**Background**

We are a start-up that sells inspection flights over solar farms, tank yards and substations. Today a pilot drives to every site. We need a quadcopter drone with a docking station that stays on site, so that rounds are flown without anyone there. The first systems must reach customers this year. We expect to build 60 systems a year.

**Goals**

- Fly for at least 40 minutes with a stabilised 4K zoom camera of about 250 g, which must look from straight down to 20° above the horizon.
- Be ready for take-off within 3 minutes of touchdown, and fly one round every hour, day and night.
- Accept a touchdown up to 250 mm off centre and turned by up to 10°.
- Shelter the drone between flights, and measure wind and rain on site.
- After a mains failure, still receive the drone and shelter it for one hour.
- Build cost below €30,000 a system.

**Constraints**

- Closed, the station stands on a 2.0 by 2.0 m pad and is no more than 2.0 m high. In use, nothing on it reaches beyond a width of 3.0 m.
- The station with its drone weighs no more than 350 kg, and stands on ground that is not quite level.
- Supply: one 230 V, 16 A CEE lead. The system itself draws no more than 2,800 W. Site equipment needs a mains outlet and an Ethernet port on the station.
- Outdoor use from -10 to 45 °C. The cabinet with the electrics is to be IP54.
- Passers-by can reach the station. Its powered movements must warn, stop when they meet a person, and stop when a cover is opened or a stop button is pressed.
- One technician must reach the batteries and electrics without taking the station apart.

The designer's answer:

**What an hourly round asks of the battery**

The drone weighs about 40 N without its battery, and the 3 kg pack brings it to 70 N. Four 508 mm propellers sweep 0.81 m², so ideal hover power is 70^1.5 / √(2 × 1.225 × 0.81) = 416 W. At 55% overall efficiency, plus 50 W for avionics, that is about 800 W. A pack of 43 V and 17.4 Ah holds 748 Wh; 85% of it lasts 48 minutes. With 406 mm propellers the same sum gives 38 minutes, so they lose.

Charging through contacts would put 636 Wh back at 700 W in about 55 minutes. The brief allows three, so the dock exchanges the pack. A slot charges at 7 A and needs 2.1 hours for 14.8 Ah. Two spare packs would give each pack two hours between flights; three give three. The dock therefore has three spares and four slots, one of them free for the returning pack.

**A roof that opens inside three metres**

The closed roof is 1.69 m wide. Halves that slide sideways clear of the 1.62 m deck would need 3.3 m. Halves hinged at their lower outer edges would reach 3.18 m at a quarter turn and stand 0.7 m above the landing deck. Instead each half swings out and down beside the cabinet on a four-bar linkage at each end. A passive aluminium strut, 554 mm between pivots, forms one side, and a driven 545 mm link the other. The open station is 2.70 m wide over the weather station and antenna on the roof.

One steel torque tube per half, 31.75 mm across, joins the front and rear links, so one actuator serves both ends. At the open end the centre of mass rises 0.51 m per radian of link travel: 21 kg × 9.81 × 0.51 = 105 N m. The 3,000 N actuator has a lever of 75 mm there, which gives 224 N m. The other 119 N m must cover friction, wind and snow, which has yet to be worked out. The price is twist: half the load over 1.46 m of tube turns it about 1°, so the link at the far end from the actuator lags by some 9 mm. The actuator is self-locking and holds the roof without power.

**Bringing the drone to the hatch**

A small hatch needs the drone in one place. Two crossed pairs of bars close on it: the lower pair meets the ball feet, the upper pair the legs. The lower bars' undersides lie 6 mm above the balls' centres, so they press the feet onto the deck. Each pair has one gear motor, an 18:50 gear pair, and two twin-lead screws joined by a belt, so both bars move equally. The motor's 0.2 N m becomes 0.56 N m at the screws, or about 73 N a bar at 50% efficiency. Sliding 70 N on acetal feet takes roughly 18 N.

**Passing a pack through the deck**

A robot arm could reach everything, but costs too much here. The slots lie in one row, two each side of the hatch, so a traverse, a lift and a gripper are enough. All run on stock miniature rails; lead screw steppers drive the traverse and the lift. The lift rises 416 mm to the landed drone and has a power-off brake. It carries about 6 kg and pushes a 20 N connector home, some 80 N against a rated 300 N.

Those 20 N are half the weight of the drone without its pack, so nothing needs to hold it down. This works only because the jaws keep the pack's two latches pushed in during insertion. The latches then spring 3 mm over the plate. The pack's 1° taper, 2.5 mm bevel and 0.7 mm window play forgive about 4.5 mm of misplacement, and two cut corners refuse a reversed pack.

The hatch lid rides on two acetal cams. It runs to a stop, and the last 13 mm of drive lift it 6 mm, flush with the deck. Squeezing the gasket takes 135 N, or 135 × 6/13 = 62 N at the screw before friction, against 200 N.

**Frame and skin from stock**

At 60 systems a year and €30,000 each, dedicated moulds are hard to justify. The frame is sawn aluminium slot profile with screws in its slots. Panels, deck and roof are laser-cut 5052 sheet, bent where they need flanges: 1.52 mm for the skin and 3.04 mm for the deck. The deck weighs about 22 kg; in steel it would be 64 kg. The 240 pack shells and 300 bays a year are printed in ABS V0, and the same bay serves the drone and every slot. Levelling feet take up the ground.

**The airframe**

The arms are bought carbon tubes, 20 mm outside and 18 mm inside. At an estimated full thrust of 35 N, 392 mm from the socket's mouth, the stress is 13.7 N m / 270 mm³ = 51 MPa. Milled 6061 root fittings and motor pods are bonded to the tubes and cross-screwed. Hovering needs an estimated 0.5 N m a motor, which is rated at 0.6 N m. The rear motors hang, which leaves the tops of their pods free for satellite antennas.

The two centre plates are routed 2 mm phenolic laminate, which serves the price; their stiffness in flight needs a test. The dome is vacuum-formed polycarbonate, which needs only a simple tool. The camera hangs under the nose on a three-axis gimbal. Its pitch axis passes through the camera's middle, so a 5 mm imbalance of 242 g asks 0.012 N m of a 0.02 N m motor.

**Power, leads and stopping**

The chargers, 24 V supply and climate unit take 6.6 + 3 + 2.5 = 12.1 A. The climate unit removes 1,000 W; losses in chargers and supply are about 200 W, the standing 24 V load adds 7 A × 24 V = 168 W, and the rest is for sun and warm air. A 20 Ah backup battery carries the 7 A standing load for 2.9 hours.

The stop button, three door switches and the pressure-sensitive ribbons in the roof's seals drop a contactor through safety relays. Motors lose power while the computer and the control board with its sensors stay on. A sounder warns before the roof moves. Roof leads follow the rear drive links, the lift's leads hang in a loop, and motor leads run inside the drone's arms.

**Building and servicing it**

The base comes first, then swapper, climate unit, deck beams with the pack rack, roof drives and electrics. Deck, panels, centring bars and roof halves close it. The drone is built separately. Lockable doors over openings of 440 by 500 mm at the rear and both sides reach packs, chargers and lift; a side door opens only with its roof half shut.

**Check against the brief**

- Flight time: to be tested; 48 minutes calculated.
- Camera view: met, straight down to 30° up.
- Three-minute turnaround: to be tested. The movements add up to about 66 s, plus 2 × 234 mm / 14 mm/s = 33 s for the roof to shut and reopen round the swap; its creep over the last 100 mm, the warnings for roof, bars and hatch, and the drone's restart come on top.
- Hourly rounds: not shown. Charging at 7 A takes 2.1 hours of three, but the current falls near full charge, so a full charge has to be timed. The landing camera has no lamp: one must be fitted, or landing in the dark proven.
- Touchdown: met. Turned 10°, the outermost foot has 292 mm to the nearest open bar.
- Shelter and weather sensing: fitted; the roof's sealing is to be tested.
- Mains failure: met by calculation. Opening and shutting the roof takes 2 × 7 A × 33 s = 0.13 Ah; the rest lasts 2.8 hours.
- Closed size: met, 1.69 by 1.72 m and 1.77 m high over the weather station.
- Width in use: met, about 2.7 m.
- Mass: met on estimate. The budget is 265 kg, but the summed pieces come nearer 300 kg.
- Supply: met on rated currents, 12.1 A × 230 V = 2,783 W. That leaves only 17 W, so the draw is to be measured; if it is over, the chargers must be set lower. The outlet's 4 A would bring the lead to 16.1 A, so it must be held slightly lower, by a 3.15 A fuse: 12.1 + 3.15 = 15.3 A. The Ethernet port is fitted.
- IP54: missed at the mains connectors, which are IP44; both must become IP67 types, with the panel's cut-outs to suit, and so must the plugs on their leads. The space under the shut roof is only splash-proof, and the hatch stays open during a swap, so the roof must first shut over the centred drone. What a wet deck still drips through the hatch has to be tested.
- Temperature: to be tested, in the cabinet under full sun and under the roof, which has no heating or cooling.
- Safety: missed in part. The contact edges guard only the closing roof, and not the lower edges of its end plates; while it opens, only the sounder, the stop button and the actuators' current limit protect a bystander. The centring bars and the hatch have no contact edges. Outdoor safety scanners round the cabinet must drop the contactor and bar take-off and landing while anyone is within reach, and the sounder must warn before bars and hatch move too. A drone too low on charge to wait needs a second landing spot, clear of people. The scanners' view past the moving roof has to be tested, and their price and current added up. Stopping by button or opened door is to be tested.
- Uneven ground: met. With 18 mm of thread kept in the posts, each foot adjusts by about 26 mm, 2% of the 1.32 m between feet. Nothing anchors the feet, so windy sites need tie-downs. Every post must get a bracket bolted to the pad, sized for the site's wind.
- Service access: to be tested. The computer and router sit above the rear doorway, so the technician must reach up to them, as to the packs above the side doorways. Whatever proves out of reach must move, or its doorway must grow.
- Cost: not costed. Stock profile, bent sheet, printed packs and the two-axis swapper serve it, but every piece must be priced before release.
- First deliveries this year: not shown; lead times and the open tests have to be scheduled.

One more limit remains in the drone: four motors at their 16 A peak draw 64 A through a 60 A connector, so the speed controllers must be limited to 14.5 A each: 58 A, which leaves 2 A for the avionics. The thrust that remains has to be tested.

**What the model below still lacks**

- Holding up its release: scanners and wider sounder warning, a second landing spot, post brackets, IP67 connectors and plugs, the outlet's smaller fuse, the motors' current limit, a landing lamp unless landing in the dark is proven, and the swap under a shut roof.

design.py (build123d, millimetres) builds the pieces and their assembly, and ends with product, the parts list, where each made piece names the folder of its shop programs. Its other words: bodies: what moves as one, the first standing still; joins: how the copies of a body hold; joints: a tree, each at 0 in the pose drawn; stops: copies that meet at the end of a range; loops: pins that close a linkage; couples: gears, screws, belts and cables; followers: pushed along until they touch; springs: their two ends; cables: drawn only; order: each copy with the way it comes from, and how far; show: about six seconds of the product at work; yearly: how many are made in a year; spec: the ratings, loads, sizes and flows of such a product; drives: what moves each axis; tools: tool points with their payload; balances: it walks, flies, swims or balances. Part 1 of 6:

FILE: design.py
"""Inspection quadcopter hovering over its battery-swapping dock, roof open."""

import math
from collections import defaultdict
from contextlib import contextmanager
from functools import cache, partial

from build123d import *


X, Y, Z = Vector(1, 0, 0), Vector(0, 1, 0), Vector(0, 0, 1)
BOTH = (-1, 1)
QUARTERS = [(-1, -1), (1, -1), (1, 1), (-1, 1)]
ON_BASE = (Align.CENTER, Align.CENTER, Align.MIN)

# ---------------------------------------------------------------- stock
SKIN, GAUGE_11, GAUGE_7, QUARTER, THREE_EIGHTHS, HALF_INCH = 1.52, 3.04, 4.76, 6.35, 9.53, 12.7
BEND_R = {SKIN: SKIN, GAUGE_11: 4.6, GAUGE_7: 7.2, QUARTER: 10}  # inside
TUBE_WALL, RIM_CHAMFER = 3.175, 1.2
PROFILE, SLOT_W, SLOT_LIP, SLOT_DEEP, CORE_D, KEY_HOLE = 40, 8.2, 4.5, 12.2, 6.8, 7  # slot 8 profile system
HALF = PROFILE / 2
PITCH = {2.5: 0.45, 3: 0.5, 4: 0.7, 5: 0.8, 6: 1, 8: 1.25, 10: 1.5, 12: 1.75}
CLEAR = {2.5: 2.9, 3: 3.4, 4: 4.5, 5: 5.5, 6: 6.6, 8: 9, 10: 11}
PILOT = {2.9: 2.3, 4.2: 3.2}  # under tapping screws
RIVET_D, RIVET_HOLE = 4, 4.1
RAIL_W, RAIL_H, RAIL_SEAT, RAIL_PITCH, CARRIAGE_H, CARRIAGE_THREAD = 15, 10, 5.5, 40, 16, 4  # MGN15; long rails show only the holes in use
CARRIAGE_HOLES = [(10 * i, 12.5 * j) for i, j in QUARTERS]
PIN_D, PIN_PLAY, BUSH_D, BUSH_FLANGE = 10, 0.04, 12, 1  # ISO 7379 shoulder screws in flanged polymer bushes
JOURNAL_D, BEARING_D, BEARING_SEAT, BEARING_W, BEARING_FLANGE = 8, 16, 15.99, 5, 1  # F688 in an N7 seat
JOURNAL_SLIP, JOURNAL_GRIP = 0.02, 0.005  # a screw's far journal slides in its bearing; its locating journal is pressed in, k5
NEMA = {17: (42.3, 31, 22, 3), 23: (57, 47.14, 38.1, 4)}  # side, hole pitch, pilot, thread
LEAD_NUT = {8: (22, 10.2, 16, 3), 12: (34, 18, 26, 4)}  # flange, barrel, hole circle, screw

# ---------------------------------------------------------------- cabinet
POST_X = 660
POST_Y = 718
POST_LOW, FRAME_TOP, BASE_Z = 55, 992, 141
WALL_X, WALL_Y = POST_X + HALF, POST_Y + HALF
PANEL_Y = WALL_Y + SKIN
PANEL_LOW, PANEL_TOP, GUSSET_TOE, GUSSET_RUN = 119, 990, 35, 260
SWAP_RAIL_Y, CROSS_Y, RACK_RAIL_Y = 110, 400, 140
PANEL_SCREWS = [(i * x, BASE_Z) for i in BOTH for x in (135, 400, POST_X)] + [(i * POST_X, z) for i in BOTH for z in (570, 950)]
SIDE_SCREWS = [(0, BASE_Z)] + [(i * POST_Y, z) for i in BOTH for z in (200, 570, 930)]
FLOOR_SCREWS = [(i * 450, y) for i in BOTH for y in (SWAP_RAIL_Y, POST_Y)]
FOOT_D, FOOT_H, FOOT_STEM = 72, 19, 90
VENT_Z, VENT_SIZE, VENT_WINDOW, VENT_SCREW, MESH_PITCH = 858, (370, 180), (294, 112), 77, 10
LOUVRE_Z, LOUVRE, LOUVRE_DEEP, LOUVRE_CUT, LOUVRE_SCREW, SLAT_PITCH, SLATS = 482, 300, 12, 250, 138, 20, 13
SOCKET_Z, SOCKET_GASKET = 227, 1.5
SOCKETS = {"Mains inlet": (-87, 75, 60, 54), "Data port": (0, 77, 37, 36), "Mains outlet": (87, 69, 54, 46)}  # x, flange, hole pitch, cut-out
SERVICE_Z, SERVICE_CUT, SERVICE_LAP, SERVICE_GAP = 440, (440, 500), 16, 4.3
GASKET_W, GASKET_T, GASKET_PRESS, GASKET_BEND, GASKET_VENT = 10, 6, 0.2, 18, 1.5
STIFFENER_L, DOOR_STIFFENERS, PANEL_STIFFENERS = 420, (-167, 220), (-249, 276)  # from the doorway's middle: the upright, and the two across
HINGE_X, HINGE_DZ, HINGE_HOLES, LOCK_X = 244, 170, (-36, 17), -195
SIDE_DOOR_RISE = 240  # over the rear door, to reach packs, chargers and lift
STOP_AT, SOUNDER_AT, STOP_HOLE = (-285, 600), (-285, 520), 22.5  # below and beside all that the roof sweeps
LINING, LINING_LOW, SIDE_LINING, END_LINING = 20, 167, (1380, 810), (330, 550)
PANEL_STUD, DOOR_STUD, LUG_PALM, LUG_END, DOOR_SWITCH_X = (262, 205), (185, 280), 1.7, (15.75, 0, 2.4), -120  # earth points and door switch
FLOOR_STUD, DECK_STUD, FRAME_LUG = (545, 40), (200, 560), (-285, POST_Y)
MAINS_X, MAINS_CLAMP_X, CLAMP_EYE = 604, 292, (15, 29)  # the inlet lead and its clamps

# ---------------------------------------------------------------- roof, as the right half; in a half, x runs out from the split and z up
DOOR_W, DOOR_RIDGE, DOOR_EAVE, DOOR_SILL, DOOR_KNEE, DOOR_HEEL = 840, 831, 642, 86, 418, 700
DOOR_Y = 855
DOOR_OPEN, DOOR_TURN, SPLIT_GAP = (466, 1120), 79, 5
ROOF_PITCH = math.degrees(math.atan2(DOOR_RIDGE - DOOR_EAVE, DOOR_W))
ROOF_RUN = math.hypot(DOOR_W, DOOR_RIDGE - DOOR_EAVE)
DOOR_FLANGE, DOOR_RETURN, RIB, RIB_WALL, SILL_Z, RIVET_EDGE = 32, 105, 19.05, 1.6, 111, 17
SPLIT_RIVETS, SILL_RIVETS, WALL_RIVETS, ROOF_RIVETS = (17, 107, 345, 575, 757), (82, 313, 544, 775), (104, 338, 572), (87, 324, 561, 798)
EAVE_RIVETS, DOOR_BEND, DOOR_RELIEF = (-750, -375, 0, 375, 750), 4, 7  # the long bends run with the grain, and take a wide radius
PURLIN, PURLIN_RUN, CLEAT_W, CLEAT_HOLES = (19.05, 38.1), 434, 18, (16, 30)
SPLIT_SEAL, SEAL_WALL, RIBBON = (6, 20), 1, (2, 7)
TIP_REACH, TIP_ROOT, TIP_FOLD, TIP_KICK = 14, 26, 1.5, 20  # the left half's overlap at the ridge
STRUT_AT, LUG_AT, LUG_HEEL, STRUT_W, STRUT_DIMPLE = (283, 747), (812, 25), (824, 77), 34, (23, 7, 3)  # dimple: from the pivot, diameter, depth
LUG_SCREWS, LUG_Y, LUG_T = (760, 812), 748.5, THREE_EIGHTHS
PIVOT_SIZE, PIVOT_BASE, PIVOT_SCREWS = (56, 46), 6, [(-x, z) for x in (9, 36) for z in (-14, 14)]
PIVOT_Y, PIVOT_GROOVES, GROOVE = LUG_Y + LUG_T, (-20, -33), (3.175, 1)
BEAM_RIVETS = [(i * x, STRUT_AT[1] + rise) for i in BOTH for x in (135, 400) for rise in (-14, 0, 14)]
LINK_AT, LINK_W, LINK_RIB_W, SHAFT_X, SHAFT_D = (410, 560), 44, 25.4, 555, 31.75  # the second link of each four-bar
HUB_D, HUB_L, HUB_FLANGE, HUB_T, HUB_CIRCLE, HUB_PIN, HUB_PIN_Z, HUB_BORE = 46, 40, 70, 8, 58, 8, (17, 31), SHAFT_D
TUBE_JOURNAL, TUBE_JOURNAL_L = SHAFT_D - 0.05, 150  # ground, for bearings and hubs
CRANK_R, CRANK_ROOT, CRANK_OPEN, ACTUATOR_SHUT, ACTUATOR_STROKE = 140, 64, 132, 430, 250
ANCHOR_AT, ANCHOR_BLOCK, ANCHOR_DROP = (575, 345), (60, 25.4, 50.8), 46
UNIT_BOLTS, UNIT_FLANGE, UNIT_OPENING, INSERT_D, INSERT_SCREW = 90.5, 5.2, 71, 62, 18.6  # PFL206-20
CHEEK_TOP, CHEEK_RIVETS, ROOF_LEADS, ROOF_FITTING = 965, (510, 600), [(452, 951), (470, 951)], 150
CHEEK_SCREWS = {"Bearing cheek": (790, 940), "Drive cheek": (290, 450, 620, 790, 940)}
LINK_Y = DOOR_Y - RIB - BUSH_FLANGE - 0.1
CHEEK_Y = POST_Y - HALF - QUARTER
CRANK_Y = CHEEK_Y - ANCHOR_BLOCK[1] - QUARTER / 2
OPEN = Pos(DOOR_OPEN[0], 0, DOOR_OPEN[1]) * Rot(0, DOOR_TURN, 0)
STRUT_FOOT, STRUT_EYE = Vector(STRUT_AT[0], 0, STRUT_AT[1]), (OPEN * Pos(LUG_AT[0], 0, LUG_AT[1])).position
STRUT_L = (STRUT_EYE - STRUT_FOOT).length
SHUT = Pos(SPLIT_GAP, 0, STRUT_AT[1] - LUG_AT[1] + math.sqrt(STRUT_L**2 - (SPLIT_GAP + LUG_AT[0] - STRUT_AT[0]) ** 2))
LINK_EYE, LINK_SHUT = [(pose * Pos(LINK_AT[0], 0, LINK_AT[1])).position for pose in (OPEN, SHUT)]
# the torque tube lies equally far from both ends of the link eye's path
SHAFT_Z = (LINK_EYE.Z + LINK_SHUT.Z) / 2 + ((LINK_EYE.X + LINK_SHUT.X) / 2 - SHAFT_X) * (LINK_EYE.X - LINK_SHUT.X) / (LINK_EYE.Z - LINK_SHUT.Z)
SHAFT = Vector(SHAFT_X, 0, SHAFT_Z)
LINK_L, LINK_SWEEP = (LINK_EYE - SHAFT).length, (LINK_EYE - SHAFT).get_angle(LINK_SHUT - SHAFT)
CRANK_EYE, CRANK_SHUT = [SHAFT + (X * CRANK_R).rotate(Axis.Y, -a) for a in (CRANK_OPEN, CRANK_OPEN + LINK_SWEEP)]
ANCHOR = Vector(ANCHOR_AT[0], 0, ANCHOR_AT[1])
ROOF_STROKE = (CRANK_EYE - ANCHOR).length - (CRANK_SHUT - ANCHOR).length

# ---------------------------------------------------------------- deck and centring
DECK, JOIST, DECK_LIP, DECK_LIP_LOW = 810, 25.4, 815.5, 1068
BEAM_AT, BEAM_TOP = DECK - HALF, FRAME_TOP + 2 * PROFILE
DECK_TOP = BEAM_TOP + JOIST + GAUGE_11
JOIST_X, JOIST_SCREWS = (125, 460, BEAM_AT), (-BEAM_AT, -CROSS_Y, CROSS_Y, BEAM_AT)
DECK_SCREWS = [(x, y) for x in JOIST_X for y in JOIST_SCREWS if x == JOIST_X[0] or abs(y) == BEAM_AT]
SOFFIT_LOW, SEAL_LOW, SEAL_TOP = 972, 964, 976
SOFFIT_SCREWS, SIDE_SOFFIT_SCREWS, END_SEAL, SIDE_SEAL = (80, 720), (-620, 0, 620), 1010, 1430
JOIST_END, DECK_SEAM, STRAP_W, CLOSURE = 798, 1, 40, (6, 26)
OPENING, HATCH_SIZE, HATCH_TRAVEL, HATCH_SCREW_Z, HATCH_MOTOR_Y, HATCH_LEAD = (82, 96), (196, 210), 215, 1060, 342, 2
HATCH_GAP, HATCH_LAP, HATCH_GASKET, HATCH_PIN, HATCH_PIN_Y = 1.5, 16, (6, 5), (5, 20), 75
CAM, CAM_RUN, CAM_RISE, CAM_PLAY, HATCH_STOP = (HALF_INCH, 24), 13, 6, 0.8, (HALF_INCH, 19.05)
GUIDE_W, GUIDE_Y, GUIDE_SCREWS, GUIDE_BOLTS = 31.75, (-140, 340), (-130, 320), (-90, 90)
DECK_UNDER = DECK_TOP - GAUGE_11
MAST_AT, MAST_D, MAST_TOP, MAST_FLANGE, MAST_CIRCLE, SENSOR_D, SENSOR_H = (-742, -758), 69.85, 1213, 98, 85, 98, 58
CENTRE_Z, STAND_X, STAND_W, STAND_SCREW = 1154, (-570, 0, 570), 50, 18
GUIDE_BEAM, BEAM_ENDS, CENTRE_RAIL = (HALF_INCH, 15.875), (-632, 690), 1240  # the long end carries the pulley
BAR_OPEN, BAR_TRAVEL, BAR_END, BAR_BOLT, BAR_DROP, BAR_LIFT = 585, 410, 745, 737, 20, 13
BARS = {"Centring bar": (31.75, 15.875), "Upper bar": (38.1, 9.525)}
CARRIAGE_W, HOOD_W, HOOD_TOP, HOOD_DEEP, HOOD_LIP, HOOD_SCREWS = 32, 42, 22, 15, 2.5, [(i * 13.5, 19) for i in BOTH]
BAR_SHELF = CENTRE_Z - BAR_DROP
BELT_SHIM, BAR_BOLT_HOLE, END_FLOAT, KEEPER = 1.21, 7, 1, (-11.5, 0)
BEAM_Y = DECK - BELT_SHIM
SCREW_Y, CENTRE_LEAD, NUT_DEEP, ANGLE = BEAM_Y - 42, 12, (13.3 - GAUGE_7, 15), (38.1, 3.175)
CENTRE_TEETH, GEAR_W, GEAR_HUB, MOTOR_RISE, MOTOR_L = (18, 50), 6, 7, 11, 82  # module 1
MOTOR_IN = math.sqrt((sum(CENTRE_TEETH) / 2) ** 2 - MOTOR_RISE**2)
DECK_LEADS, LEAD_HOLE = (620, 735, 758), 10  # under the motors, and behind the sensors
BELT_X, BELT_W, BELT_PITCH, PULLEY_TEETH = 724, 10, 5, {"x": 20, "y": 12}  # T5; one belt passes through the other
SENSOR_X, SENSOR_BLOCK, SENSOR_MAGNET = 220, (34, 38), (20, 10, 4)
SENSOR_Y = 520  # each pair of bars passes its sensors before it meets the drone

# ---------------------------------------------------------------- packs and swapper; in a pack, z = 0 is its underside
PACK, PACK_WALL, PACK_BASE, PACK_RIB, PACK_PINS, PACK_KEY = (138, 170, 82), 1.7, 3, (76, 45, 18), 12.5, 16
PACK_CORNER, PACK_EDGE, PACK_TAPER, PACK_LIP, PACK_WEB, PIN_SOCKET, RIB_CORNER, RIB_ROOT = 7, 2.5, 1, (1.7, 3), 2.2, 8, 4, 1.5
PACK_POSTS, POST_D = [(i * 64, j * 50) for i, j in QUARTERS], 6.4
CELL_D, CELL_PITCH, CELL_H, CELL_HOLDER, CELL_Y = 21.7, 22.5, 74, (121, 147), -6  # 21700 cells at their largest, over the sleeve
PLUG_Y, PLUG_SIZE, PLUG_H, SOCKET_FLOAT, SOCKET_BOSS = 73.5, (40, 10), 18, 1.2, (27, 5)  # boss: x, height
BAY_LOW, BAY_PLAY, BAY_ROOM, BAY_SCREWS, BAY_BOSS, WINDOW_PLAY = 16, 0.4, 1.5, (17, 93), (6.4, 13), 0.7
BAY_WALL, BAY_COLLAR, BAY_TOWER, SOCKET_PLAY = 2.5, 36, (30, 62), 0.3  # the tower's front edge: y at the collar and at the roof
LATCH_T, LATCH_PLAY, LATCH_STROKE, LATCH_BITE, LATCH_NOSE, LATCH_POST, LATCH_ARM = THREE_EIGHTHS, 0.25, 4, 3, 8, 4, 5
LATCH_IN, LATCH_LOW, LATCH_PIN, ROLL_PIN = 8, -15.5, (31, -13), (4, 16)  # the stop pin's x and z; its size
SPRING_WIRE, SPRING_D, SPRING_COILS, SPRING_FREE, SPRING_SEAT, SPRING_Z = 0.7, 6, 20, 54, (6.5, 14), -6  # 7 N latched, 12.5 N released
SLOT_X, RACK_SIZE, RACK_SCREW = (-330, -165, 165, 330), (860, 320), 250
SLOT_Z = FRAME_TOP - BAY_LOW
CARRY_Z, FREE_SLOT, SLED_AT = SLOT_Z - 108, SLOT_X[2], 0  # the sled waits under the hatch
TRAVERSE_RAIL, TRAVERSE_END, TRAVERSE_Z, TRAVERSE_LEAD = 860, 465, 218, 12
SLED_Z, SLED_SIZE, SLED_CARRIAGE = BASE_Z + HALF + CARRIAGE_H, (160, -130, 152), 55
COLUMN_Y, COLUMN_TOP, LIFT_RAIL, LIFT_CARRIAGES, LIFT_SCREW, LIFT_MOTOR_Z, LIFT_NUT_Z, LIFT_LEAD = 128, 950, 535, (435, 500), (92, 120), 330, 420, 6
CHANNEL, CHANNEL_Z = (101.6, 38.1, 4.76), (415, 809)
CHANNEL_Y = COLUMN_Y - HALF - CARRIAGE_H
SHELF_Z, SHELF_W, SHELF_SCREWS = CARRY_Z - 45, 90, [(x, z) for x in (-25, 25) for z in (752, 787)]
JAW_AT, JAW_RAIL, JAW_STROKE, JAW_T, FINGER, PAD_T, GRIP_TEETH = (30, -36), (-14, 52), 12, QUARTER, (THREE_EIGHTHS, 44, 15.875), 2, 16
FINGER_X = PACK_RIB[0] / 2 + PAD_T + JAW_STROKE
LIFT_SPARE, PAD_SQUEEZE, SHAFT_FLAT, GRIP_Z, HOME_REACH = 3, 0.5, 0.5, -12, 33
GEAR_RACK, RACK_GAPS, GEAR_RACK_SCREWS = (-12, 44), range(-3, 14), [(20, -14.5), (38, -14.5)]
WORM_SCREWS = [(i * 9, y) for i in BOTH for y in (-9, 24)]

# ---------------------------------------------------------------- electrics and climate
PLATE_Y, PLATE_W, PLATE_SCREW = CROSS_Y + HALF, 600, 250
DIN_Z, DIN_L, EARTH_STUD = 640, 460, (-20, 565)
DIN_UNITS = {"Isolator": (-170, 36), "Breaker": (-132, 36), "Surge protector": (-94, 36), "Terminal strip": (-35, 72), "Edge relay": (15, 23), "Safety relay": (40, 23),
             "Contactor": (78, 45), "Backup controller": (135, 45), "Fuse block": (187, 54)}  # x, width
CASES = {"Power supply": ((218, 105, 63), [(-120, 470, 1)]), "Stepper driver": ((112, 70, 34), [(170, z, 1) for z in (290, 390, 490)]),
         "Dock computer": ((170, 110, 55), [(-130, 850, 1)]), "Router": ((110, 80, 30), [(140, 850, 1)]),
         "Charger": ((220, 130, 65), [(x, 960, -1) for x in (-165, 165)]), "Backup battery": ((260, 150, 130), [(0, 725, -1)])}  # size; x, z and face
CABLE_HOLES = [(-250, 230), (60, 210), (-240, 700), (240, 700), (20, 840)]
CONTROL_AT, CONTROL_SIZE, STANDOFF_H, BOARD_T = (-100, 320), (160, 100), 10, 2
BRIDGE_X, BAR_PORT_X, CAN_PORT_X, WEATHER_PORT_X, STEP_PORT_Y, PORT_Y = (-65, -38, -11, 16, 43), (-42, -29, -16, -3), -62, 11, (14, -1, -16), 44
CONTROL_PORTS = {"traverse": (-68, 17), "lift": (-68, 9), "hatch": (-68, 1), "right roof": (-62, -15), "left roof": (40, -15),
                 "drivers": (57, -15), "sounder": (60, -7), "weather station": (24, 13), "standby": (60, 23)}
COOLER_GLAND = (-150, 260)
COOLER, COOLER_Y, COOLER_LOW, MOUNT_H, BEARER_X, BEARER_W, MOUNT_Y = (400, 240, 775), -545, BASE_Z + HALF + QUARTER + 20, 20, 220, 38.1, (-630, -460)

# ---------------------------------------------------------------- drone; z = 0 where the arms start, nose toward -y
HOVER_AT, HOVER_AXIS, HOVER_TURN = (-179, -184, 2081), (0, 0.11, 1), 7.2
ROOT_AT, ARM_AZIMUTH, ARM_RISE, ARM_L, ARM_D, MOTOR_LEAN = (99, 187), 36, 8.5, 412, 20, 4
LEG_TOP, LEG_SPLAY, LEG_L, LEG_D, LEG_SOCKET = -18, 24, 210, 14, (14, 36)
BALL_D, BALL_SOCKET, BALL_PIN = 23, 8, (2, 20)
ARM_BORE, LEG_BORE, ROOT_SCREW = 20.24, 14.29, 10  # 51/64 and 9/16 in drills leave a glue line round the tubes
FITTING_W, FITTING_IN, FITTING_OUT, FITTING_TOP, TAIL, TAIL_SCREWS, WIRE_WAY = 26, -11, 20, 16, -48, [(-24, 8), (-41, -8)], 7
TAIL_PINS, PLATE_POSTS = [(x, -y) for x, y in TAIL_SCREWS], [(i * 77, 0) for i in BOTH]
BODY_R, BODY_SPINE, BELLY, CARBON, BODY_GAP = 109.5, 112, -38, 2, 12
UPPER_Z = BELLY + CARBON + BODY_GAP
FLOOR_Z = UPPER_Z + CARBON
DOME_R, DOME_TOP, DOME_SHOULDER, DOME_CROWN, DOME_DRAFT = 108, 68, 40, (25, 15), 3  # crown: its flat and its fall
DOME_WALL, DOME_GAP, DOME_LUGS, DOME_SCREW_Z = 1.7, 0.3, (97, 100), -14
POD, POD_SOCKET, POD_WAY, MOTOR_CIRCLE = (-38, 28, 32, 26), -15, 10.2, 32  # from, to, width, height
ROTOR_D, ROTOR_H, PROP_HUB, PROP_CAP, PROP_SCREW, PROP_TURN = 70, 24, (26, 7), (20, 4), 6, (-44, -124, -40, -126)
BLADE = [(9, 18, 0, 5), (32, 24, 18, 4.5), (70, 46, 20, 4), (110, 47, 14, 3.4), (170, 36, 10, 2.6), (225, 22, 7, 1.8), (254, 7, 6, 1)]  # radius, chord, angle, thickness
GNSS_SIZE, WHIP_AT, WHIP_L = (26, 22, 58), (91, 135), 115
NOSE_Y, NOSE_W, NOSE_TOP, NOSE_SCREWS = -240, 38, 4, [(i * 10, -212) for i in BOTH]
GIMBAL_Y, DAMPER_AT, DAMPER_H, GIMBAL_R, GIMBAL_H, PITCH_H, GIMBAL_CIRCLE = -155, (30, 22), 10, 14, 16, 13, 17
YOKE_T, YOKE_W, YOKE_BEND, SHAFT_WAY = 4.5, 15, (20, 22), 7  # the gimbal's arms; bend: inside and outside
CAMERA, CAMERA_AT, ROLL_BACK, CAMERA_BEVEL = (53, 74, 52), (5, -175, -130), 54, (5, 10)
LANDER_Y, ESC_AT, ESC_SIZE, POWER_Y, POWER_SIZE, COMPUTER_Y, CUSHION_T = 150, (89, 45), (24, 60, 11), 137, (90, 76), -150, 4
FAN_Y, FAN_SIZE, FAN_BORE, FAN_PITCH = 193, (30, 30, 10), 27.6, 24
POWER_PORTS, POWER_PORT_Y, POWER_INLET_Y = {"computer": -32, "left lamp": -23, "right lamp": -14, "gimbal": -2, "flight controller": 16}, 34, -30
BALL_Z = LEG_TOP - LEG_L * math.cos(math.radians(LEG_SPLAY))
HOVER = Pos(HOVER_AT) * Location((0, 0, 0), HOVER_AXIS, HOVER_TURN)
LANDED = Vector(0, 0, DECK_TOP + BALL_D / 2 - BALL_Z)
FLIGHT = Vector(HOVER_AT) - LANDED
LIFT_TRAVEL = LANDED.Z + BELLY - CARRY_Z

# ---------------------------------------------------------------- materials and finishes
SHEET, BAR, EXTRUSION, STAINLESS, PRINT, CASING = "aluminium 5052-H32", "aluminium 6061-T6", "aluminium 6063-T6", "stainless steel 304", "ASA", "ABS V0"
STEEL, LAMINATE = "structural steel S355", "phenolic laminate"
GREY, MID_GREY, BLACK, SILVER, DARK, RUBBER = "#d9dadc paint", "#858587 paint", "#303032 paint", "aluminium", "#232325 plastic", "black rubber"


# ================================================================ modelling and assembly helpers
pieces, makers, places = {}, {}, defaultdict(list)
bodies, joins, order = defaultdict(list, dock=[]), [], []
bench = {"frame": Location(), "body": "dock", "steps": order}


def made(name, material, finish, **more):
    """Lists the function's piece as one that the shop makes."""
    def note(maker):
        pieces[name] = {"folder": name.lower().replace(" ", "_"), "material": material, "finish": finish, **more}
        makers[name] = maker
        return maker
    return note


def bought(name, sold_as, material=None, finish=None, grams=None, **more):
    """Lists the function's piece as a bought one."""
    def note(maker):
        pieces[name] = {key: value for key, value in {"bought": sold_as, "material": material, "finish": finish, "grams": grams, **more}.items() if value}
        makers[name] = maker
        return maker
    return note


def thread(m, start, way, depth, male=False):
    return {"male": male, "d": m, "pitch": PITCH[m], "from": tuple(Vector(start)), "to": tuple(Vector(start) + way * depth)}


def at(point, way=Z, along=None):
    """The place whose z axis points along way, and its x axis along along."""
    return Plane(Vector(point), x_dir=along, z_dir=way).location


def turned(place, way):
    return (place * Pos(way)).position - place.position


def circle_of(d, count, start=0):
    return [tuple((X * d / 2).rotate(Axis.Z, start + 360 * k / count))[:2] for k in range(count)]


def square_of(a, b=None):
    return [(i * a, j * (b or a)) for i, j in QUARTERS]


def drill(spots, d, way=Z, depth=40):
    """Through holes: each reaches depth to both sides of its spot."""
    with Locations(*[at(spot, way) for spot in spots]):
        Cylinder(d / 2, 2 * depth, mode=Mode.SUBTRACT)


def blind(spots, d, way, depth):
    """Blind holes that end in the point of a 118 degree drill."""
    with Locations(*[at(spot, way) for spot in spots]):
        Cylinder(d / 2, depth, align=ON_BASE, mode=Mode.SUBTRACT)
        with Locations((0, 0, depth)):
            Cone(d / 2, 0, 0.3 * d, align=ON_BASE, mode=Mode.SUBTRACT)


def tap(spots, m, way, depth):
    """Blind threads, with the tap drill two pitches deeper."""
    blind(spots, round(m - PITCH[m] + 0.01, 1), way, depth + 2 * PITCH[m])
    bore(spots, m, way, depth)


def bore(spots, d, way, depth):
    """Flat-bottomed holes."""
    with Locations(*[at(spot, way) for spot in spots]):
        Cylinder(d / 2, depth, align=ON_BASE, mode=Mode.SUBTRACT)


def block(x, y, z, mode=Mode.ADD):
    """A box between two values on each axis."""
    with Locations((sum(x) / 2, sum(y) / 2, sum(z) / 2)):
        Box(abs(x[1] - x[0]), abs(y[1] - y[0]), abs(z[1] - z[0]), mode=mode)


def span(size):
    return -size / 2, size / 2


def outline(points, plane=Plane.XY):
    """A face through points (x, y) or (x, y, corner radius)."""
    with BuildSketch(plane) as face:
        Polygon(*[p[:2] for p in points], align=None)
        for x, y, radius in (p for p in points if len(p) > 2):
            fillet(face.vertices().sort_by_distance((x, y, 0))[0], radius)
    return face.sketch


def bent(points, t, plane, radius=None):
    """The section of a bent sheet: points run along one face, and the metal lies to their left."""
    points, r = [Vector(p) for p in points], radius or BEND_R[t]
    ways = [(b - a).normalized() for a, b in zip(points, points[1:])]
    near, far = [tuple(points[0])[:2]], [tuple(points[0] + Z.cross(ways[0]) * t)[:2]]
    for point, before, after in zip(points[1:], ways, ways[1:]):
        left = before.cross(after).Z > 0
        near.append((point.X, point.Y, r + t if left else r))
        far.append((*tuple(point + Z.cross(before + after) * (t / (1 + before.dot(after))))[:2], r if left else r + t))
    return outline(near + [tuple(points[-1])[:2], tuple(points[-1] + Z.cross(ways[-1]) * t)[:2]] + far[::-1], plane)


def spun(points):
    """A solid of revolution about z through points (radius, z)."""
    with BuildPart() as piece:
        revolve(outline(points, Plane.XZ), Axis.Z)
    return piece.part


def tube_section(w, h, wall):
    with BuildSketch() as section:
        Rectangle(w, h)
        Rectangle(w - 2 * wall, h - 2 * wall, mode=Mode.SUBTRACT)
    return section.sketch


def put(name, where=(0, 0, 0), way=Z, travel=60, body=None, join=None, **how):
    """One step of the assembly: copies of a piece come from way. join: (kind, copies that they are joined to)."""
    spots, frame, names = where if isinstance(where, list) else [where], bench["frame"], []
    for spot in spots:
        places[name].append(frame * (spot if isinstance(spot, Location) else Pos(spot)))
        names.append(f"{name}-{len(places[name])}")
    bodies[body or bench["body"]] += names
    if join:
        joins.extend([copy, other, join[0]] for copy in names for other in join[1:])
    if "path" in how:
        how["path"] = [tuple(turned(frame, move)) for move in how["path"]]
    bench["steps"].append({"put": names, **(how or {"from": tuple(turned(frame, way)), "travel": travel})})
    return names if isinstance(where, list) else names[0]


def put_unit(parts, where, way=Z, travel=60, **how):
    """The parts of one bought unit, each (name, body) or (name, body, own place), go in together."""
    names = [put(name, where * (own[0] if own else Location()), way, travel, body, **how) for name, body, *own in parts]
    bench["steps"][-len(names):] = [{**bench["steps"][-1], "put": names}]
    return names


@contextmanager
def within(frame=Location(), body=None, steps=None):
    """What is put inside lies in this frame and belongs to this body."""
    before = dict(bench)
    bench.update(frame=before["frame"] * frame, body=body or before["body"], steps=before["steps"] if steps is None else steps)
    yield
    bench.update(before)


@contextmanager
def aside(name, way=Z, travel=100, frame=Location(), body=None, path=None, turn=None):
    """What is put inside is built aside, and then comes in as a group. turn: point, axis and angle of its last swing."""
    steps = []
    move = {"path": [tuple(turned(bench["frame"], leg)) for leg in path]} if path else {"from": tuple(turned(bench["frame"], way)), "travel": travel}
    if turn:
        move["turn"] = {"at": tuple((bench["frame"] * Pos(turn[0])).position), "axis": tuple(turned(bench["frame"], turn[1])), "angle": turn[2]}
    bench["steps"] += [{"group": name, "steps": steps}, {"put": ["@" + name], **move}]
    with within(frame, body, steps):
        yield steps


def copies(name):
    piece = makers[name]()
    return [place * piece for place in places[name]]


# ================================================================ standard parts
HEADS = {"Cap": ("ISO4762", {2.5: (4.5, 2.5, 2), 3: (5.5, 3, 2.5), 4: (7, 4, 3), 5: (8.5, 5, 4), 6: (10, 6, 5), 8: (13, 8, 6)}),
         "Button": ("ISO7380", {2.5: (4.7, 1.3, 1.5), 3: (5.7, 1.65, 2), 4: (7.6, 2.2, 2.5), 5: (9.5, 2.75, 3), 6: (10.5, 3.3, 4), 8: (14, 4.4, 5), 10: (17.5, 5.5, 6)}),
         "Countersunk": ("ISO10642", {2.5: (5.6, 1.55, 1.5), 4: (8.96, 2.48, 2.5)}), "Set": ("ISO4026", {3: (3, 0, 1.5), 4: (4, 0, 2), 6: (6, 0, 3)}),
         "Tapping": ("TAPPING", {2.9: (5.5, 2.4, 0), 4.2: (8, 3.5, 0)})}  # head diameter, height, key
NUTS = {3: (5.5, 4), 4: (7, 5), 5: (8, 6.2), 6: (10, 7), 8: (13, 9.5), 10: (16, 11.4), 12: (18, 10.8)}  # across flats, height
WASHERS = {3: ("large washer 3.2 x 9 x 0.8, DIN 9021", 3.2, 9, 0.8), 5: ("ISO7089 M5", 5.3, 10, 1)}  # bore, diameter, thickness


def make_screw(kind, m, length):
    across, high, key = HEADS[kind][1][m]
    r, head, point = m / 2, across / 2, (0.4 * m, 0.8 * m) if kind == "Tapping" else (0.12 * m, 0.12 * m)
    top = {"Cap": [(r, 0), (head, 0), (head, 0.9 * high), (0.9 * head, high), (0, high)],
           "Button": [(r, 0), (head, 0), (head, 0.15 * high), (0.8 * head, 0.6 * high), (0.42 * head, high), (0, high)],
           "Tapping": [(r, 0), (head, 0), (head, 0.58 * high), (0.65 * head, high), (0, high)],
           "Countersunk": [(r, -high), (head, 0), (0, 0)], "Set": [(r, 0), (0, 0)]}[kind]
    with BuildPart() as piece:
        revolve(outline([(0, -length), (r - point[0], -length), (r, point[1] - length), *top], Plane.XZ), Axis.Z)
        with BuildSketch(Plane.XY.offset(top[-1][1])):
            if key:
                RegularPolygon(key / 2, 6, major_radius=False)
            else:
                Rectangle(m, m / 5)
                Rectangle(m / 5, m)
        extrude(amount=-0.4 * m, mode=Mode.SUBTRACT)
    return piece.part


def make_nut(m):
    flats, high = NUTS[m]
    with BuildPart() as piece:
        with BuildSketch():
            RegularPolygon(flats / 2, 6, major_radius=False)
        extrude(amount=high if m == 12 else 0.7 * high)
        Cylinder(0.46 * flats, high, align=ON_BASE)
        drill([(0, 0)], m)
    return piece.part


def make_slot_nut(m):
    with BuildPart() as piece:
        side = [(6.75, 0), (6.75, -4), (4.35, -6.4)]
        extrude(outline([(-3.9, 1.2), (3.9, 1.2), (3.9, 0), *side, *[(-y, z) for y, z in side[::-1]], (-3.9, 0)], Plane.YZ), 8, both=True)
        with Locations((5.6, 0, SLOT_LIP - SLOT_DEEP + 1.75)):
            Sphere(1.75)  # sprung against the slot's floor
        drill([(0, 0)], m)
    return piece.part


def dowel(d, length):
    r = d / 2
    return spun([(0, 0), (r - 0.5, 0), (r, 0.5), (r, length - 0.5), (r - 0.5, length), (0, length)])


def make_spring_pin(d, length):
    r, end, wall = d / 2, length / 2, 0.19 * d
    return spun([(r - wall, -end), (0.9 * r, -end), (r, wall - end), (r, end - wall), (0.9 * r, end), (r - wall, end)])


def make_washer(m):
    bore_d, across, thick = WASHERS[m][1:]
    return spun([(bore_d / 2, 0), (across / 2, 0), (across / 2, thick), (bore_d / 2, thick)])


def make_rivet(grip):
    r = RIVET_D / 2
    return spun([(1, 1.4), (2.6, 1.2), (4, 0.5), (4, 0), (r, 0), (r, -grip), (2.8, -grip), (2.8, -grip - 1.6), (2.1, -grip - 4), (0, -grip - 4), (0, 0.5), (1, 0.5)])


def make_shoulder_screw(length):
    r, length = (PIN_D - PIN_PLAY) / 2, length + 0.25
    with BuildPart() as piece:
        revolve(outline([(0, -11), (3.3, -11), (4, -10.3), (4, 0), (r, 0), (r, length), (8, length), (8, length + 4.4), (7.4, length + 5), (0, length + 5)], Plane.XZ), Axis.Z)
        with BuildSketch(Plane.XY.offset(length + 5)):
            RegularPolygon(2.5, 6, major_radius=False)
        extrude(amount=-3.5, mode=Mode.SUBTRACT)
    return piece.part


def make_bush(length):
    return spun([(PIN_D / 2, -length), (BUSH_D / 2 - 0.4, -length), (BUSH_D / 2, 0.8 - length), (BUSH_D / 2, 0), (9, 0), (9, BUSH_FLANGE), (PIN_D / 2, BUSH_FLANGE)])


def make_standoff(m, length):
    with BuildPart() as piece:
        with BuildSketch():
            RegularPolygon(NUTS[m][0] / 2, 6, major_radius=False)
            Circle(m / 2, mode=Mode.SUBTRACT)
        extrude(amount=length)
    return piece.part


def rail_section(play=0):
    w, waist, h = RAIL_W / 2 + play, 6.3 + play, RAIL_H + play
    side = [(w, 0), (w, 4.5), (waist, 5.8), (waist, 6.8), (w, 8), (w, h)]
    return outline(side + [(-y, z) for y, z in side[::-1]], Plane.YZ)


def rail_holes(length):
    pitch = RAIL_PITCH * (4 if length > 8 * RAIL_PITCH else 1)
    count = int((length - 12) // pitch) + 1
    return [(k - (count - 1) / 2) * pitch for k in range(count)]


def make_rail(length):
    with BuildPart() as piece:
        extrude(rail_section(), length / 2, both=True)
        drill([(x, 0) for x in rail_holes(length)], 3.5)
        bore([(x, 0, RAIL_SEAT) for x in rail_holes(length)], 6, Z, RAIL_H)
    return piece.part


def make_carriage():
    with BuildPart() as piece:
        block(span(26.7), span(32), (4, CARRIAGE_H))
        block(span(42.1), span(31), (4, CARRIAGE_H - 0.6))  # end caps
        extrude(rail_section(0.15), 25, both=True, mode=Mode.SUBTRACT)
        tap([(*spot, CARRIAGE_H) for spot in CARRIAGE_HOLES], 3, -Z, CARRIAGE_THREAD)
    return piece.part


def guide_set(name, length, finish="ground steel"):
    sold_as = f"profile rail and carriage miniature 15, standard, {length} long, 4.61 kN"
    bought(name + " rail", sold_as, "bearing steel", finish, round(1.06 * length))(partial(make_rail, length))
    bought(name + " carriage", sold_as, "bearing steel", finish, 59, threads=[thread(3, (*spot, CARRIAGE_H), -Z, CARRIAGE_THREAD) for spot in CARRIAGE_HOLES])(make_carriage)


@bought("Bearing outer ring", "flanged ball bearing F688-2RS, 8 x 16 x 5", "stainless steel", "ground steel", 2.6)
def make_bearing_outer_ring():
    return spun([(6.1, BEARING_FLANGE - BEARING_W), (BEARING_D / 2, BEARING_FLANGE - BEARING_W), (BEARING_D / 2, 0), (9, 0), (9, BEARING_FLANGE), (6.6, BEARING_FLANGE), (6.6, 0.5), (6.1, 0.5)])


@bought("Bearing inner ring", "flanged ball bearing F688-2RS, 8 x 16 x 5", "stainless steel", "ground steel", 1.4)
def make_bearing_inner_ring():
    low = BEARING_FLANGE - BEARING_W
    return spun([(JOURNAL_D / 2, low), (6, low), (6, 0.5), (5.3, 0.5), (5.3, BEARING_FLANGE), (JOURNAL_D / 2, BEARING_FLANGE)])


def screws(kind, m, length, spots, way, body=None, **how):
    """Screws whose heads bear at the spots and face along way."""
    name, standard = f"{kind} screw {'' if kind == 'Tapping' else 'M'}{m}x{length}", HEADS[kind][0]
    bought(name, f"{standard} {name.split()[-1]}", finish="stainless steel")(partial(make_screw, kind, m, length))
    return put(name, [at(spot, way) for spot in spots], way, length + 5, body, **how)


def nuts(m, spots, way, body=None, **how):
    bought(f"Nut M{m}", f"{'ISO4032' if m == 12 else 'ISO10511'} M{m}", finish="stainless steel")(partial(make_nut, m))
    return put(f"Nut M{m}", [at(spot, way) for spot in spots], way, 2 * m + 5, body, **how)


def bolts(kind, m, length, spots, way, grip):
    screws(kind, m, length, spots, way)
    nuts(m, [Vector(spot) - way * grip for spot in spots], -way)


def washers(m, spots, way):
    bought(f"Washer M{m}", WASHERS[m][0], "stainless steel", "stainless steel")(partial(make_washer, m))
    return put(f"Washer M{m}", [at(spot, way) for spot in spots], way, 15)


def spring_pins(d, length, spots, way, seat, travel=30, **how):
    name = f"Spring pin {d}x{length}"
    bought(name, f"spring pin {d} x {length}, ISO 8752, stainless", "stainless steel", "stainless steel", round(0.0038 * d * d * length, 1))(partial(make_spring_pin, d, length))
    return put(name, [at(spot, way) for spot in spots], way, travel, join=("press", seat), **how)


def rivets(grip, spots, way):
    name, length = f"Rivet grip {grip:.1f}", 2 * math.ceil(grip / 2 + 2)
    bought(name, f"blind rivet 4 x {length}, dome, aluminium", "aluminium AlMg3.5", SILVER, 0.7, set=True)(partial(make_rivet, grip))
    return put(name, [at(spot, way) for spot in spots], way, 20)


def shoulder_screw(length, spot, way, body=None):
    name = f"Pivot pin {length:g}"
    bought(name, f"shoulder screw 10 x {length:g}, M8, low head, stainless", "stainless steel", "stainless steel", round(12 + 0.6 * length), threads=[thread(8, (0, 0, 0), -Z, 11, True)])(partial(make_shoulder_screw, length))
    return put(name, at(spot, way), way, length + 15, body)


def bushes(length, spots, way, eye):
    name = f"Bush {length:g}"
    bought(name, f"flanged plain bush 10 x 12 x {length + BUSH_FLANGE:g}, flange 18, plastic", "filled pa6 with solid lubricant", DARK, 0.8)(partial(make_bush, length))
    return put(name, [at(spot, way) for spot in spots], way, 20, join=("press", eye))


def standoffs(m, length, spots, way):
    name = f"Standoff M{m}x{length}"
    bought(name, f"hexagon standoff M{m} x {length}, tapped through", "aluminium", SILVER, 0.1 * length, threads=[thread(m, (0, 0, 0), Z, length)])(partial(make_standoff, m, length))
    return put(name, [at(spot, way) for spot in spots], way, 20)


def bearing(spot, way, plate, rotor):
    """A flanged bearing pressed into plate, with its flange toward way."""
    outer, inner = put_unit([("Bearing outer ring", None), ("Bearing inner ring", rotor)], at(spot, way), way, 20)
    joins.append([outer, plate, "press"])
    return inner


members = []


def member(name, centre, axis, across, way, travel, cells=(0,), ends=BOTH):
    """A length of slot profile goes in with its joint screws, whose heads slide into the slots that they meet."""
    length, place = LENGTHS[name], at(centre, axis, across)
    with aside(f"{name.lower()} {len(places[name]) + 1}", way, travel, place) as steps:
        copy = put(name)
        for end in ends:
            screws("Button", 8, 25, [(0, cell, end * (length / 2 + SLOT_LIP)) for cell in cells], Z * end)
    members.append((bench["frame"] * place, length, HALF + max(cells), steps, bench["body"]))
    return copy


def slot_screws(m, grip, spots, way, kind="Button", **how):
    """Screws through grip into slot nuts; the spots lie on the profile's face. Each nut is slid in before its profile is fitted, and its ball keeps it there."""
    name = f"Slot nut M{m}"
    bought(name, f"T-slot nut for profile, slot 8, M{m}, with spring ball, steel", "mild steel", "zinc steel", 10, threads=[thread(m, (0, 0, 1.2), -Z, 7.6)])(partial(make_slot_nut, m))
    for spot in spots:
        seat = bench["frame"] * Pos(Vector(spot) - way * SLOT_LIP)
        for place, length, reach, steps, body in members:
            inside = (place.inverse() * seat).position
            if abs(inside.X) < HALF and abs(inside.Y) < reach and abs(inside.Z) < length / 2:
                facing = turned(place.inverse() * bench["frame"], way)
                with within(bench["frame"].inverse() * place, body, steps):
                    put(name, at(inside, facing, Z), Z, length / 2 - inside.Z + 12)
                steps[1:] = sorted(steps[1:], key=lambda step: -step["travel"] if "Slot" in step["put"][0] else 0)
                break
    length = max(n for n in (10, 12, 16, 20, 25, 30, 35, 40) if n <= grip + SLOT_DEEP - 0.5)
    return screws(kind, m, length, [Vector(spot) + way * grip for spot in spots], way, **how)


# ================================================================ frame
LENGTHS = {"Cross rail": 2 * (POST_X - HALF), "Side rail": 2 * (POST_Y - HALF), "Post": FRAME_TOP - POST_LOW, "Long beam": 2 * (BEAM_AT - HALF),
           "Side beam": 2 * (BEAM_AT - HALF), "End beam": 2 * DECK, "Lift column": COLUMN_TOP - SLED_Z - THREE_EIGHTHS}
ONE_CELL, TWO_CELLS = (0,), (-HALF, HALF)


@cache
def profile_section(cells):
    """40 x 40 or 40 x 80 with 8 mm slots, a core hole in each cell and hollow corners."""
    side = [(SLOT_W / 2, 1), (SLOT_W / 2, -SLOT_LIP), (7, -SLOT_LIP), (7, -2), (12.2, -2), (12.2, -6.2), (6.2, -SLOT_DEEP)]
    slot, reach = outline(side + [(-u, v) for u, v in side[::-1]]), HALF + max(cells)
    with BuildSketch() as section:
        RectangleRounded(PROFILE, 2 * reach, 3)
        with Locations(Pos(0, reach), Pos(0, -reach) * Rot(0, 0, 180), *[Pos(i * HALF, cell) * Rot(0, 0, -90 * i) for i in BOTH for cell in cells]):
            add(slot, mode=Mode.SUBTRACT)
        with Locations(*[(0, cell) for cell in cells]):
            Circle(CORE_D / 2, mode=Mode.SUBTRACT)
        with Locations(*square_of(HALF - 4, reach - 4)):
            Circle(2.1, mode=Mode.SUBTRACT)
        if len(cells) > 1:
            void = [(18, -6), (18, 6), (12.4, 6), (6.2, 12.2), (-6.2, 12.2), (-12.4, 6)]
            Polygon(*void, *[(-u, -v) for u, v in void], align=None, mode=Mode.SUBTRACT)
    return section.sketch


def profile(name, cells, ends=BOTH, across=(), upright=()):
    """Sawn to length and tapped M8 at its ends; across and upright: holes for the key that tightens a joint."""
    length = LENGTHS[name]
    with BuildPart() as piece:
        extrude(profile_section(cells), length / 2, both=True)
        for end in ends:
            bore([(0, cell, end * length / 2) for cell in cells], 8, Z * -end, 23)
        for spots, way in ((across, X), (upright, Y)):
            if spots:
                drill(spots, KEY_HOLE, way, PROFILE)
    return piece.part


@made("Cross rail", EXTRUSION, SILVER)
def make_cross_rail():
    return profile("Cross rail", ONE_CELL)


@made("Side rail", EXTRUSION, SILVER)
def make_side_rail():
    return profile("Side rail", ONE_CELL, across=[(0, 0, i * y) for i in BOTH for y in (SWAP_RAIL_Y, CROSS_Y)])


@made("Post", EXTRUSION, SILVER)
def make_post():
    low = -LENGTHS["Post"] / 2
    joint = [(0, 0, low + BASE_Z - POST_LOW)]
    with BuildPart() as piece:
        add(profile("Post", ONE_CELL, (1,), joint, joint))
        tap([(0, 0, low)], 12, Z, FOOT_STEM - POST_LOW + 10)
    return piece.part


@made("Long beam", EXTRUSION, SILVER)
def make_long_beam():
    joints = [(0, cell, i * y) for i in BOTH for cell, y in ((HALF, CROSS_Y), (-HALF, RACK_RAIL_Y))]
    return profile("Long beam", TWO_CELLS, across=joints, upright=[(0, 0, i * POST_Y) for i in BOTH])


@made("Side beam", EXTRUSION, SILVER)
def make_side_beam():
    return profile("Side beam", TWO_CELLS)


@made("End beam", EXTRUSION, SILVER)
def make_end_beam():
    return profile("End beam", TWO_CELLS, (), [(0, cell, i * x) for i in BOTH for x in (POST_X, BEAM_AT) for cell in TWO_CELLS])


@made("Pivot beam", EXTRUSION, SILVER)
def make_pivot_beam():
    """Carries the strut pivots behind the front or rear panel, which lies at +x."""
    with BuildPart() as piece:
        extrude(tube_section(PROFILE, PROFILE, 2), POST_X - HALF, both=True)
        drill([(0, z, i * (STRUT_AT[0] + x)) for i in BOTH for x, z in PIVOT_SCREWS], CLEAR[5], X)
        drill([(HALF, z - STRUT_AT[1], x) for x, z in BEAM_RIVETS] + [(-HALF, 0, i * x) for i in BOTH for x in CHEEK_RIVETS], RIVET_HOLE, X, 5)
    return piece.part


@bought("Foot base", "levelling foot M12, base 72, 500 kg", "polyamide", DARK, 55)
def make_foot_base():
    return spun([(0, 0), (FOOT_D / 2, 0), (FOOT_D / 2, 7, 3), (FOOT_D / 2 - 12, FOOT_H - 3), (12, FOOT_H), (0, FOOT_H)])


@bought("Foot stem", "levelling foot M12, base 72, 500 kg", "stainless steel", "stainless steel", 75, threads=[thread(12, (0, 0, FOOT_STEM), -Z, 55, True)])
def make_foot_stem():
    with BuildPart() as piece:
        add(spun([(0, FOOT_H), (8, FOOT_H), (8, FOOT_H + 4), (6, FOOT_H + 6), (6, FOOT_STEM - 1), (5, FOOT_STEM), (0, FOOT_STEM)]))
        with BuildSketch(Plane.XY.offset(FOOT_H + 6)):
            RegularPolygon(7, 6, major_radius=False)
        extrude(amount=7)
    return piece.part


# ================================================================ panels, each flat on x, y with its outside up
def panel_outline(half):
    side = [(half - GUSSET_RUN, PANEL_LOW), (half - GUSSET_TOE, POST_LOW), (half, POST_LOW), (half, PANEL_TOP)]
    return outline(side + [(-x, y) for x, y in side[::-1]])

def end_panel():
    with BuildPart() as piece:
        extrude(panel_outline(WALL_X), SKIN, Z)
        drill(PANEL_SCREWS + [(i * (STRUT_AT[0] + x), STRUT_AT[1] + z) for i in BOTH for x, z in PIVOT_SCREWS], CLEAR[5])
        drill(BEAM_RIVETS, RIVET_HOLE)
        drill([PANEL_STUD], 5)
        drill([(i * SHAFT_X, SHAFT_Z) for i in BOTH], SHAFT_D + 2)
    return piece.part


@made("Front panel", SHEET, GREY)
def make_front_panel():
    with BuildPart() as piece:
        add(end_panel())
        with BuildSketch():
            with Locations((0, VENT_Z)):
                RectangleRounded(VENT_WINDOW[0] + 6, VENT_WINDOW[1] + 6, 3)
            with Locations((0, LOUVRE_Z)):
                RectangleRounded(LOUVRE_CUT, LOUVRE_CUT + 14, 3)
        extrude(amount=SKIN, mode=Mode.SUBTRACT)
        drill([(0, VENT_Z + i * VENT_SCREW) for i in BOTH] + [(x, LOUVRE_Z + y) for x, y in square_of(LOUVRE_SCREW, 100)], CLEAR[4])
        for x, _, pitch, cut in SOCKETS.values():
            drill([(x, SOCKET_Z)], cut + 1)
            drill([(x + u, SOCKET_Z + v) for u, v in square_of(pitch / 2)], CLEAR[4])
    return piece.part


def hinge_rivets(leaf):
    return [(HINGE_X + HINGE_HOLES[leaf], SERVICE_Z + i * HINGE_DZ + j * 15) for i in BOTH for j in BOTH]


@made("Rear panel", SHEET, GREY)
def make_rear_panel():
    with BuildPart() as piece:
        add(end_panel())
        with BuildSketch():
            with Locations((0, SERVICE_Z)):
                RectangleRounded(*SERVICE_CUT, 10)
        extrude(amount=SKIN, mode=Mode.SUBTRACT)
        drill([STOP_AT, SOUNDER_AT], STOP_HOLE)
        drill([(i * x, z) for i in BOTH for x, z in ROOF_LEADS], LEAD_HOLE)
        drill(hinge_rivets(1), RIVET_HOLE)
    return piece.part


@made("Side panel", SHEET, GREY)
def make_side_panel():
    with BuildPart() as piece:
        extrude(panel_outline(PANEL_Y), SKIN, Z)
        with BuildSketch():
            with Locations((0, SERVICE_Z + SIDE_DOOR_RISE)):
                RectangleRounded(*SERVICE_CUT, 10)
        extrude(amount=SKIN, mode=Mode.SUBTRACT)
        drill([(x, z + SIDE_DOOR_RISE) for x, z in hinge_rivets(1)], RIVET_HOLE)
        drill(SIDE_SCREWS, CLEAR[5])
        drill([PANEL_STUD], 5)
    return piece.part


@made("Floor", SHEET, SILVER)
def make_floor():
    with BuildPart() as piece:
        side = [(WALL_X - 0.5, 0.5), (WALL_X - 0.5, POST_Y - HALF - 0.5), (POST_X - HALF - 0.5, POST_Y - HALF - 0.5), (POST_X - HALF - 0.5, WALL_Y - 0.5)]
        extrude(outline(side + [(-x, y) for x, y in side[::-1]]), SKIN, Z)
        drill(FLOOR_SCREWS, CLEAR[5])
        drill([FLOOR_STUD], 5)
        drill([(0, -COOLER_Y)], 12)  # drain
    return piece.part


def pad(size, t):
    with BuildPart() as piece:
        with BuildSketch():
            RectangleRounded(*size, 3)
        extrude(amount=t)
    return piece.part


@made("Side lining", "foam", "dark grey foam")
def make_side_lining():
    with BuildPart() as piece:
        add(pad(SIDE_LINING, LINING))
        room = RIB / 2 + 2
        sill = SERVICE_Z + SIDE_DOOR_RISE - PANEL_STIFFENERS[1] - LINING_LOW - SIDE_LINING[1] / 2
        block((PANEL_STIFFENERS[0] - room, HINGE_X + 30), (sill - room, SIDE_LINING[1]), (0, LINING), Mode.SUBTRACT)  # the doorway with its stiffeners
        with BuildSketch():  # a notch for the earth stud and its lead
            with Locations((PANEL_STUD[0], -SIDE_LINING[1] / 2)):
                SlotCenterToCenter(2 * (PANEL_STUD[1] - LINING_LOW), 50, rotation=90)
        extrude(amount=LINING, mode=Mode.SUBTRACT)
    return piece.part


@made("End lining", "foam", "dark grey foam")
def make_end_lining():
    return pad(END_LINING, LINING)


@bought("Earth stud", "STUD M5x12", finish=GREY)
def make_earth_stud():
    return spun([(0, 0), (2.5, 0), (2.5, 11.4), (1.9, 12), (0, 12)])


@bought("Earth lug", "bare ring terminal 4 mm2, M5", "copper, tinned", "tin", 1.5)
def make_earth_lug():
    end, _, r = LUG_END
    with BuildPart() as piece:
        Cylinder(4.25, LUG_PALM, align=ON_BASE)
        extrude(outline([(0, -4.25), (4.25, -4.25), (end - 6, -2), (end - 6, 2), (4.25, 4.25), (0, 4.25)]), LUG_PALM, Z)
        with Locations(at(LUG_END, -X)):
            Cylinder(r, 7, align=ON_BASE)
        drill([(0, 0)], 5.3)
        bore([LUG_END], 3.1, -X, 6)
    return piece.part


@made("Vent frame", SHEET, MID_GREY)
def make_vent_frame():
    with BuildPart() as piece:
        with BuildSketch():
            RectangleRounded(*VENT_SIZE, 2)
            RectangleRounded(*VENT_WINDOW, 1, mode=Mode.SUBTRACT)
        extrude(amount=SKIN)
        drill([(0, i * VENT_SCREW) for i in BOTH], CLEAR[4])
    return piece.part


@made("Vent mesh", SHEET, BLACK)
def make_vent_mesh():
    with BuildPart() as piece:
        with BuildSketch():
            RectangleRounded(VENT_SIZE[0] - 6, VENT_SIZE[1] - 6, 2)
        extrude(amount=SKIN)
        drill([(0, i * VENT_SCREW) for i in BOTH], CLEAR[4])
        with GridLocations(MESH_PITCH, MESH_PITCH, *[size // MESH_PITCH for size in VENT_WINDOW]):
            Box(MESH_PITCH - 2, MESH_PITCH - 2, 4 * SKIN, mode=Mode.SUBTRACT)
    return piece.part


@bought("Louvre", f"outlet grille for a filter fan, {LOUVRE} x {LOUVRE}, with mat, IP54", "ASA", "#9c9c9e plastic", 520)
def make_louvre():
    """Slats that shed rain, grooves that run on over the frame, and a grip at the top."""
    rows = [(k - SLATS // 2) * SLAT_PITCH for k in range(SLATS)]
    with BuildPart() as piece:
        Box(LOUVRE, LOUVRE, LOUVRE_DEEP, align=ON_BASE)
        for y in rows:
            extrude(outline([(y - 3, LOUVRE_DEEP), (y + 3, LOUVRE_DEEP), (y + 13, 0), (y + 1, 0)], Plane.YZ), LOUVRE_CUT / 2, both=True, mode=Mode.SUBTRACT)
        for y in rows + [rows[-1] + SLAT_PITCH - 6]:
            block(span(LOUVRE), (y - 2, y + 2), (LOUVRE_DEEP - 2, LOUVRE_DEEP), Mode.SUBTRACT)
        extrude(outline([(-44, LOUVRE / 2), (-33, LOUVRE / 2 - 49, 10), (33, LOUVRE / 2 - 49, 10), (44, LOUVRE / 2)]), LOUVRE_DEEP + 3, Z)
        blind(square_of(LOUVRE_SCREW, 100), PILOT[4.2], Z, 8.2)
    return piece.part


def socket_body(name, deep, gasket=0.8 * SOCKET_GASKET):
    _, flange, pitch, cut = SOCKETS[name]
    with BuildPart() as piece:
        with BuildSketch(Plane.XY.offset(gasket)):
            RectangleRounded(flange, flange, 20 if name == "Data port" else 2)
        extrude(amount=6 - gasket)
        with Locations((0, 0, -deep)):
            Cylinder(cut / 2, deep + gasket, align=ON_BASE)
        drill(square_of(pitch / 2), CLEAR[4])
    return piece.part


def make_socket_gasket(name):
    _, flange, pitch, cut = SOCKETS[name]
    with BuildPart() as piece:
        add(pad((flange + 3, flange + 3), SOCKET_GASKET))
        drill([(0, 0)], cut + 1)
        drill(square_of(pitch / 2), CLEAR[4])
    return piece.part


GASKETS = {"Mains inlet": "Inlet gasket", "Mains outlet": "Outlet gasket"}
for socket, gasket in GASKETS.items():
    bought(gasket, f"flange gasket {SOCKETS[socket][1]} square, EPDM", "rubber EPDM", RUBBER, 6)(partial(make_socket_gasket, socket))


@bought("Mains inlet", "CEE panel inlet 16 A 230 V, 2P+E, IP44", "polyamide", "#1a6fc4 plastic", 110, inside="#0c2a5e plastic")
def make_mains_inlet():
    with BuildPart() as piece:
        add(socket_body("Mains inlet", 45))
        Cylinder(25.5, 14, align=ON_BASE)
        bore([(0, 0, 14)], 44, -Z, 38)
        with Locations(*[(x, y, -24) for x, y in circle_of(20, 3, -90)]):
            Cylinder(3, 32, align=ON_BASE)
    return piece.part


@bought("Mains outlet", "CEE panel socket 16 A 230 V, 2P+E, IP44", "polyamide", "#1a6fc4 plastic", 110, inside="#0c2a5e plastic")
def make_mains_outlet():
    with BuildPart() as piece:
        add(socket_body("Mains outlet", 40))
        Cylinder(22.5, 18, align=ON_BASE)
        with BuildSketch(Plane.XY.offset(18)):
            Circle(20)
            Circle(16, mode=Mode.SUBTRACT)
            with Locations(*circle_of(18, 3, -90)):
                Circle(3.2)
        extrude(amount=-28, mode=Mode.SUBTRACT)
    return piece.part


@bought("Data port", "sealed Ethernet panel port with cover, IP65", "polyamide", DARK, 70)
def make_data_port():
    _, flange, pitch, _ = SOCKETS["Data port"]
    with BuildPart() as piece:
        add(socket_body("Data port", 30, 0))
        with BuildSketch(Plane.XY.offset(6)):
            RectangleRounded(flange, flange, 20)
        extrude(amount=14)
        fillet(piece.edges().group_by(Axis.Z)[-1], 5)
        bore([(x, y, 6) for x, y in square_of(pitch / 2)], 9, Z, 14)
    return piece.part


# ---------------------------------------------------------------- service door and stop button
SERVICE_DOOR = tuple(size + 2 * SERVICE_LAP for size in SERVICE_CUT)
SERVICE_FACE = SERVICE_GAP + SKIN
KNUCKLE_Z = SERVICE_FACE + 6


@made("Service door", SHEET, GREY)
def make_service_door():
    with BuildPart() as piece:
        with BuildSketch():
            with Locations((0, SERVICE_Z)):
                RectangleRounded(*SERVICE_DOOR, 8)
        extrude(amount=SKIN)
        drill(hinge_rivets(0), RIVET_HOLE)
        drill([(LOCK_X, SERVICE_Z)], 22.2)
        drill([DOOR_STUD], 5)
    return piece.part
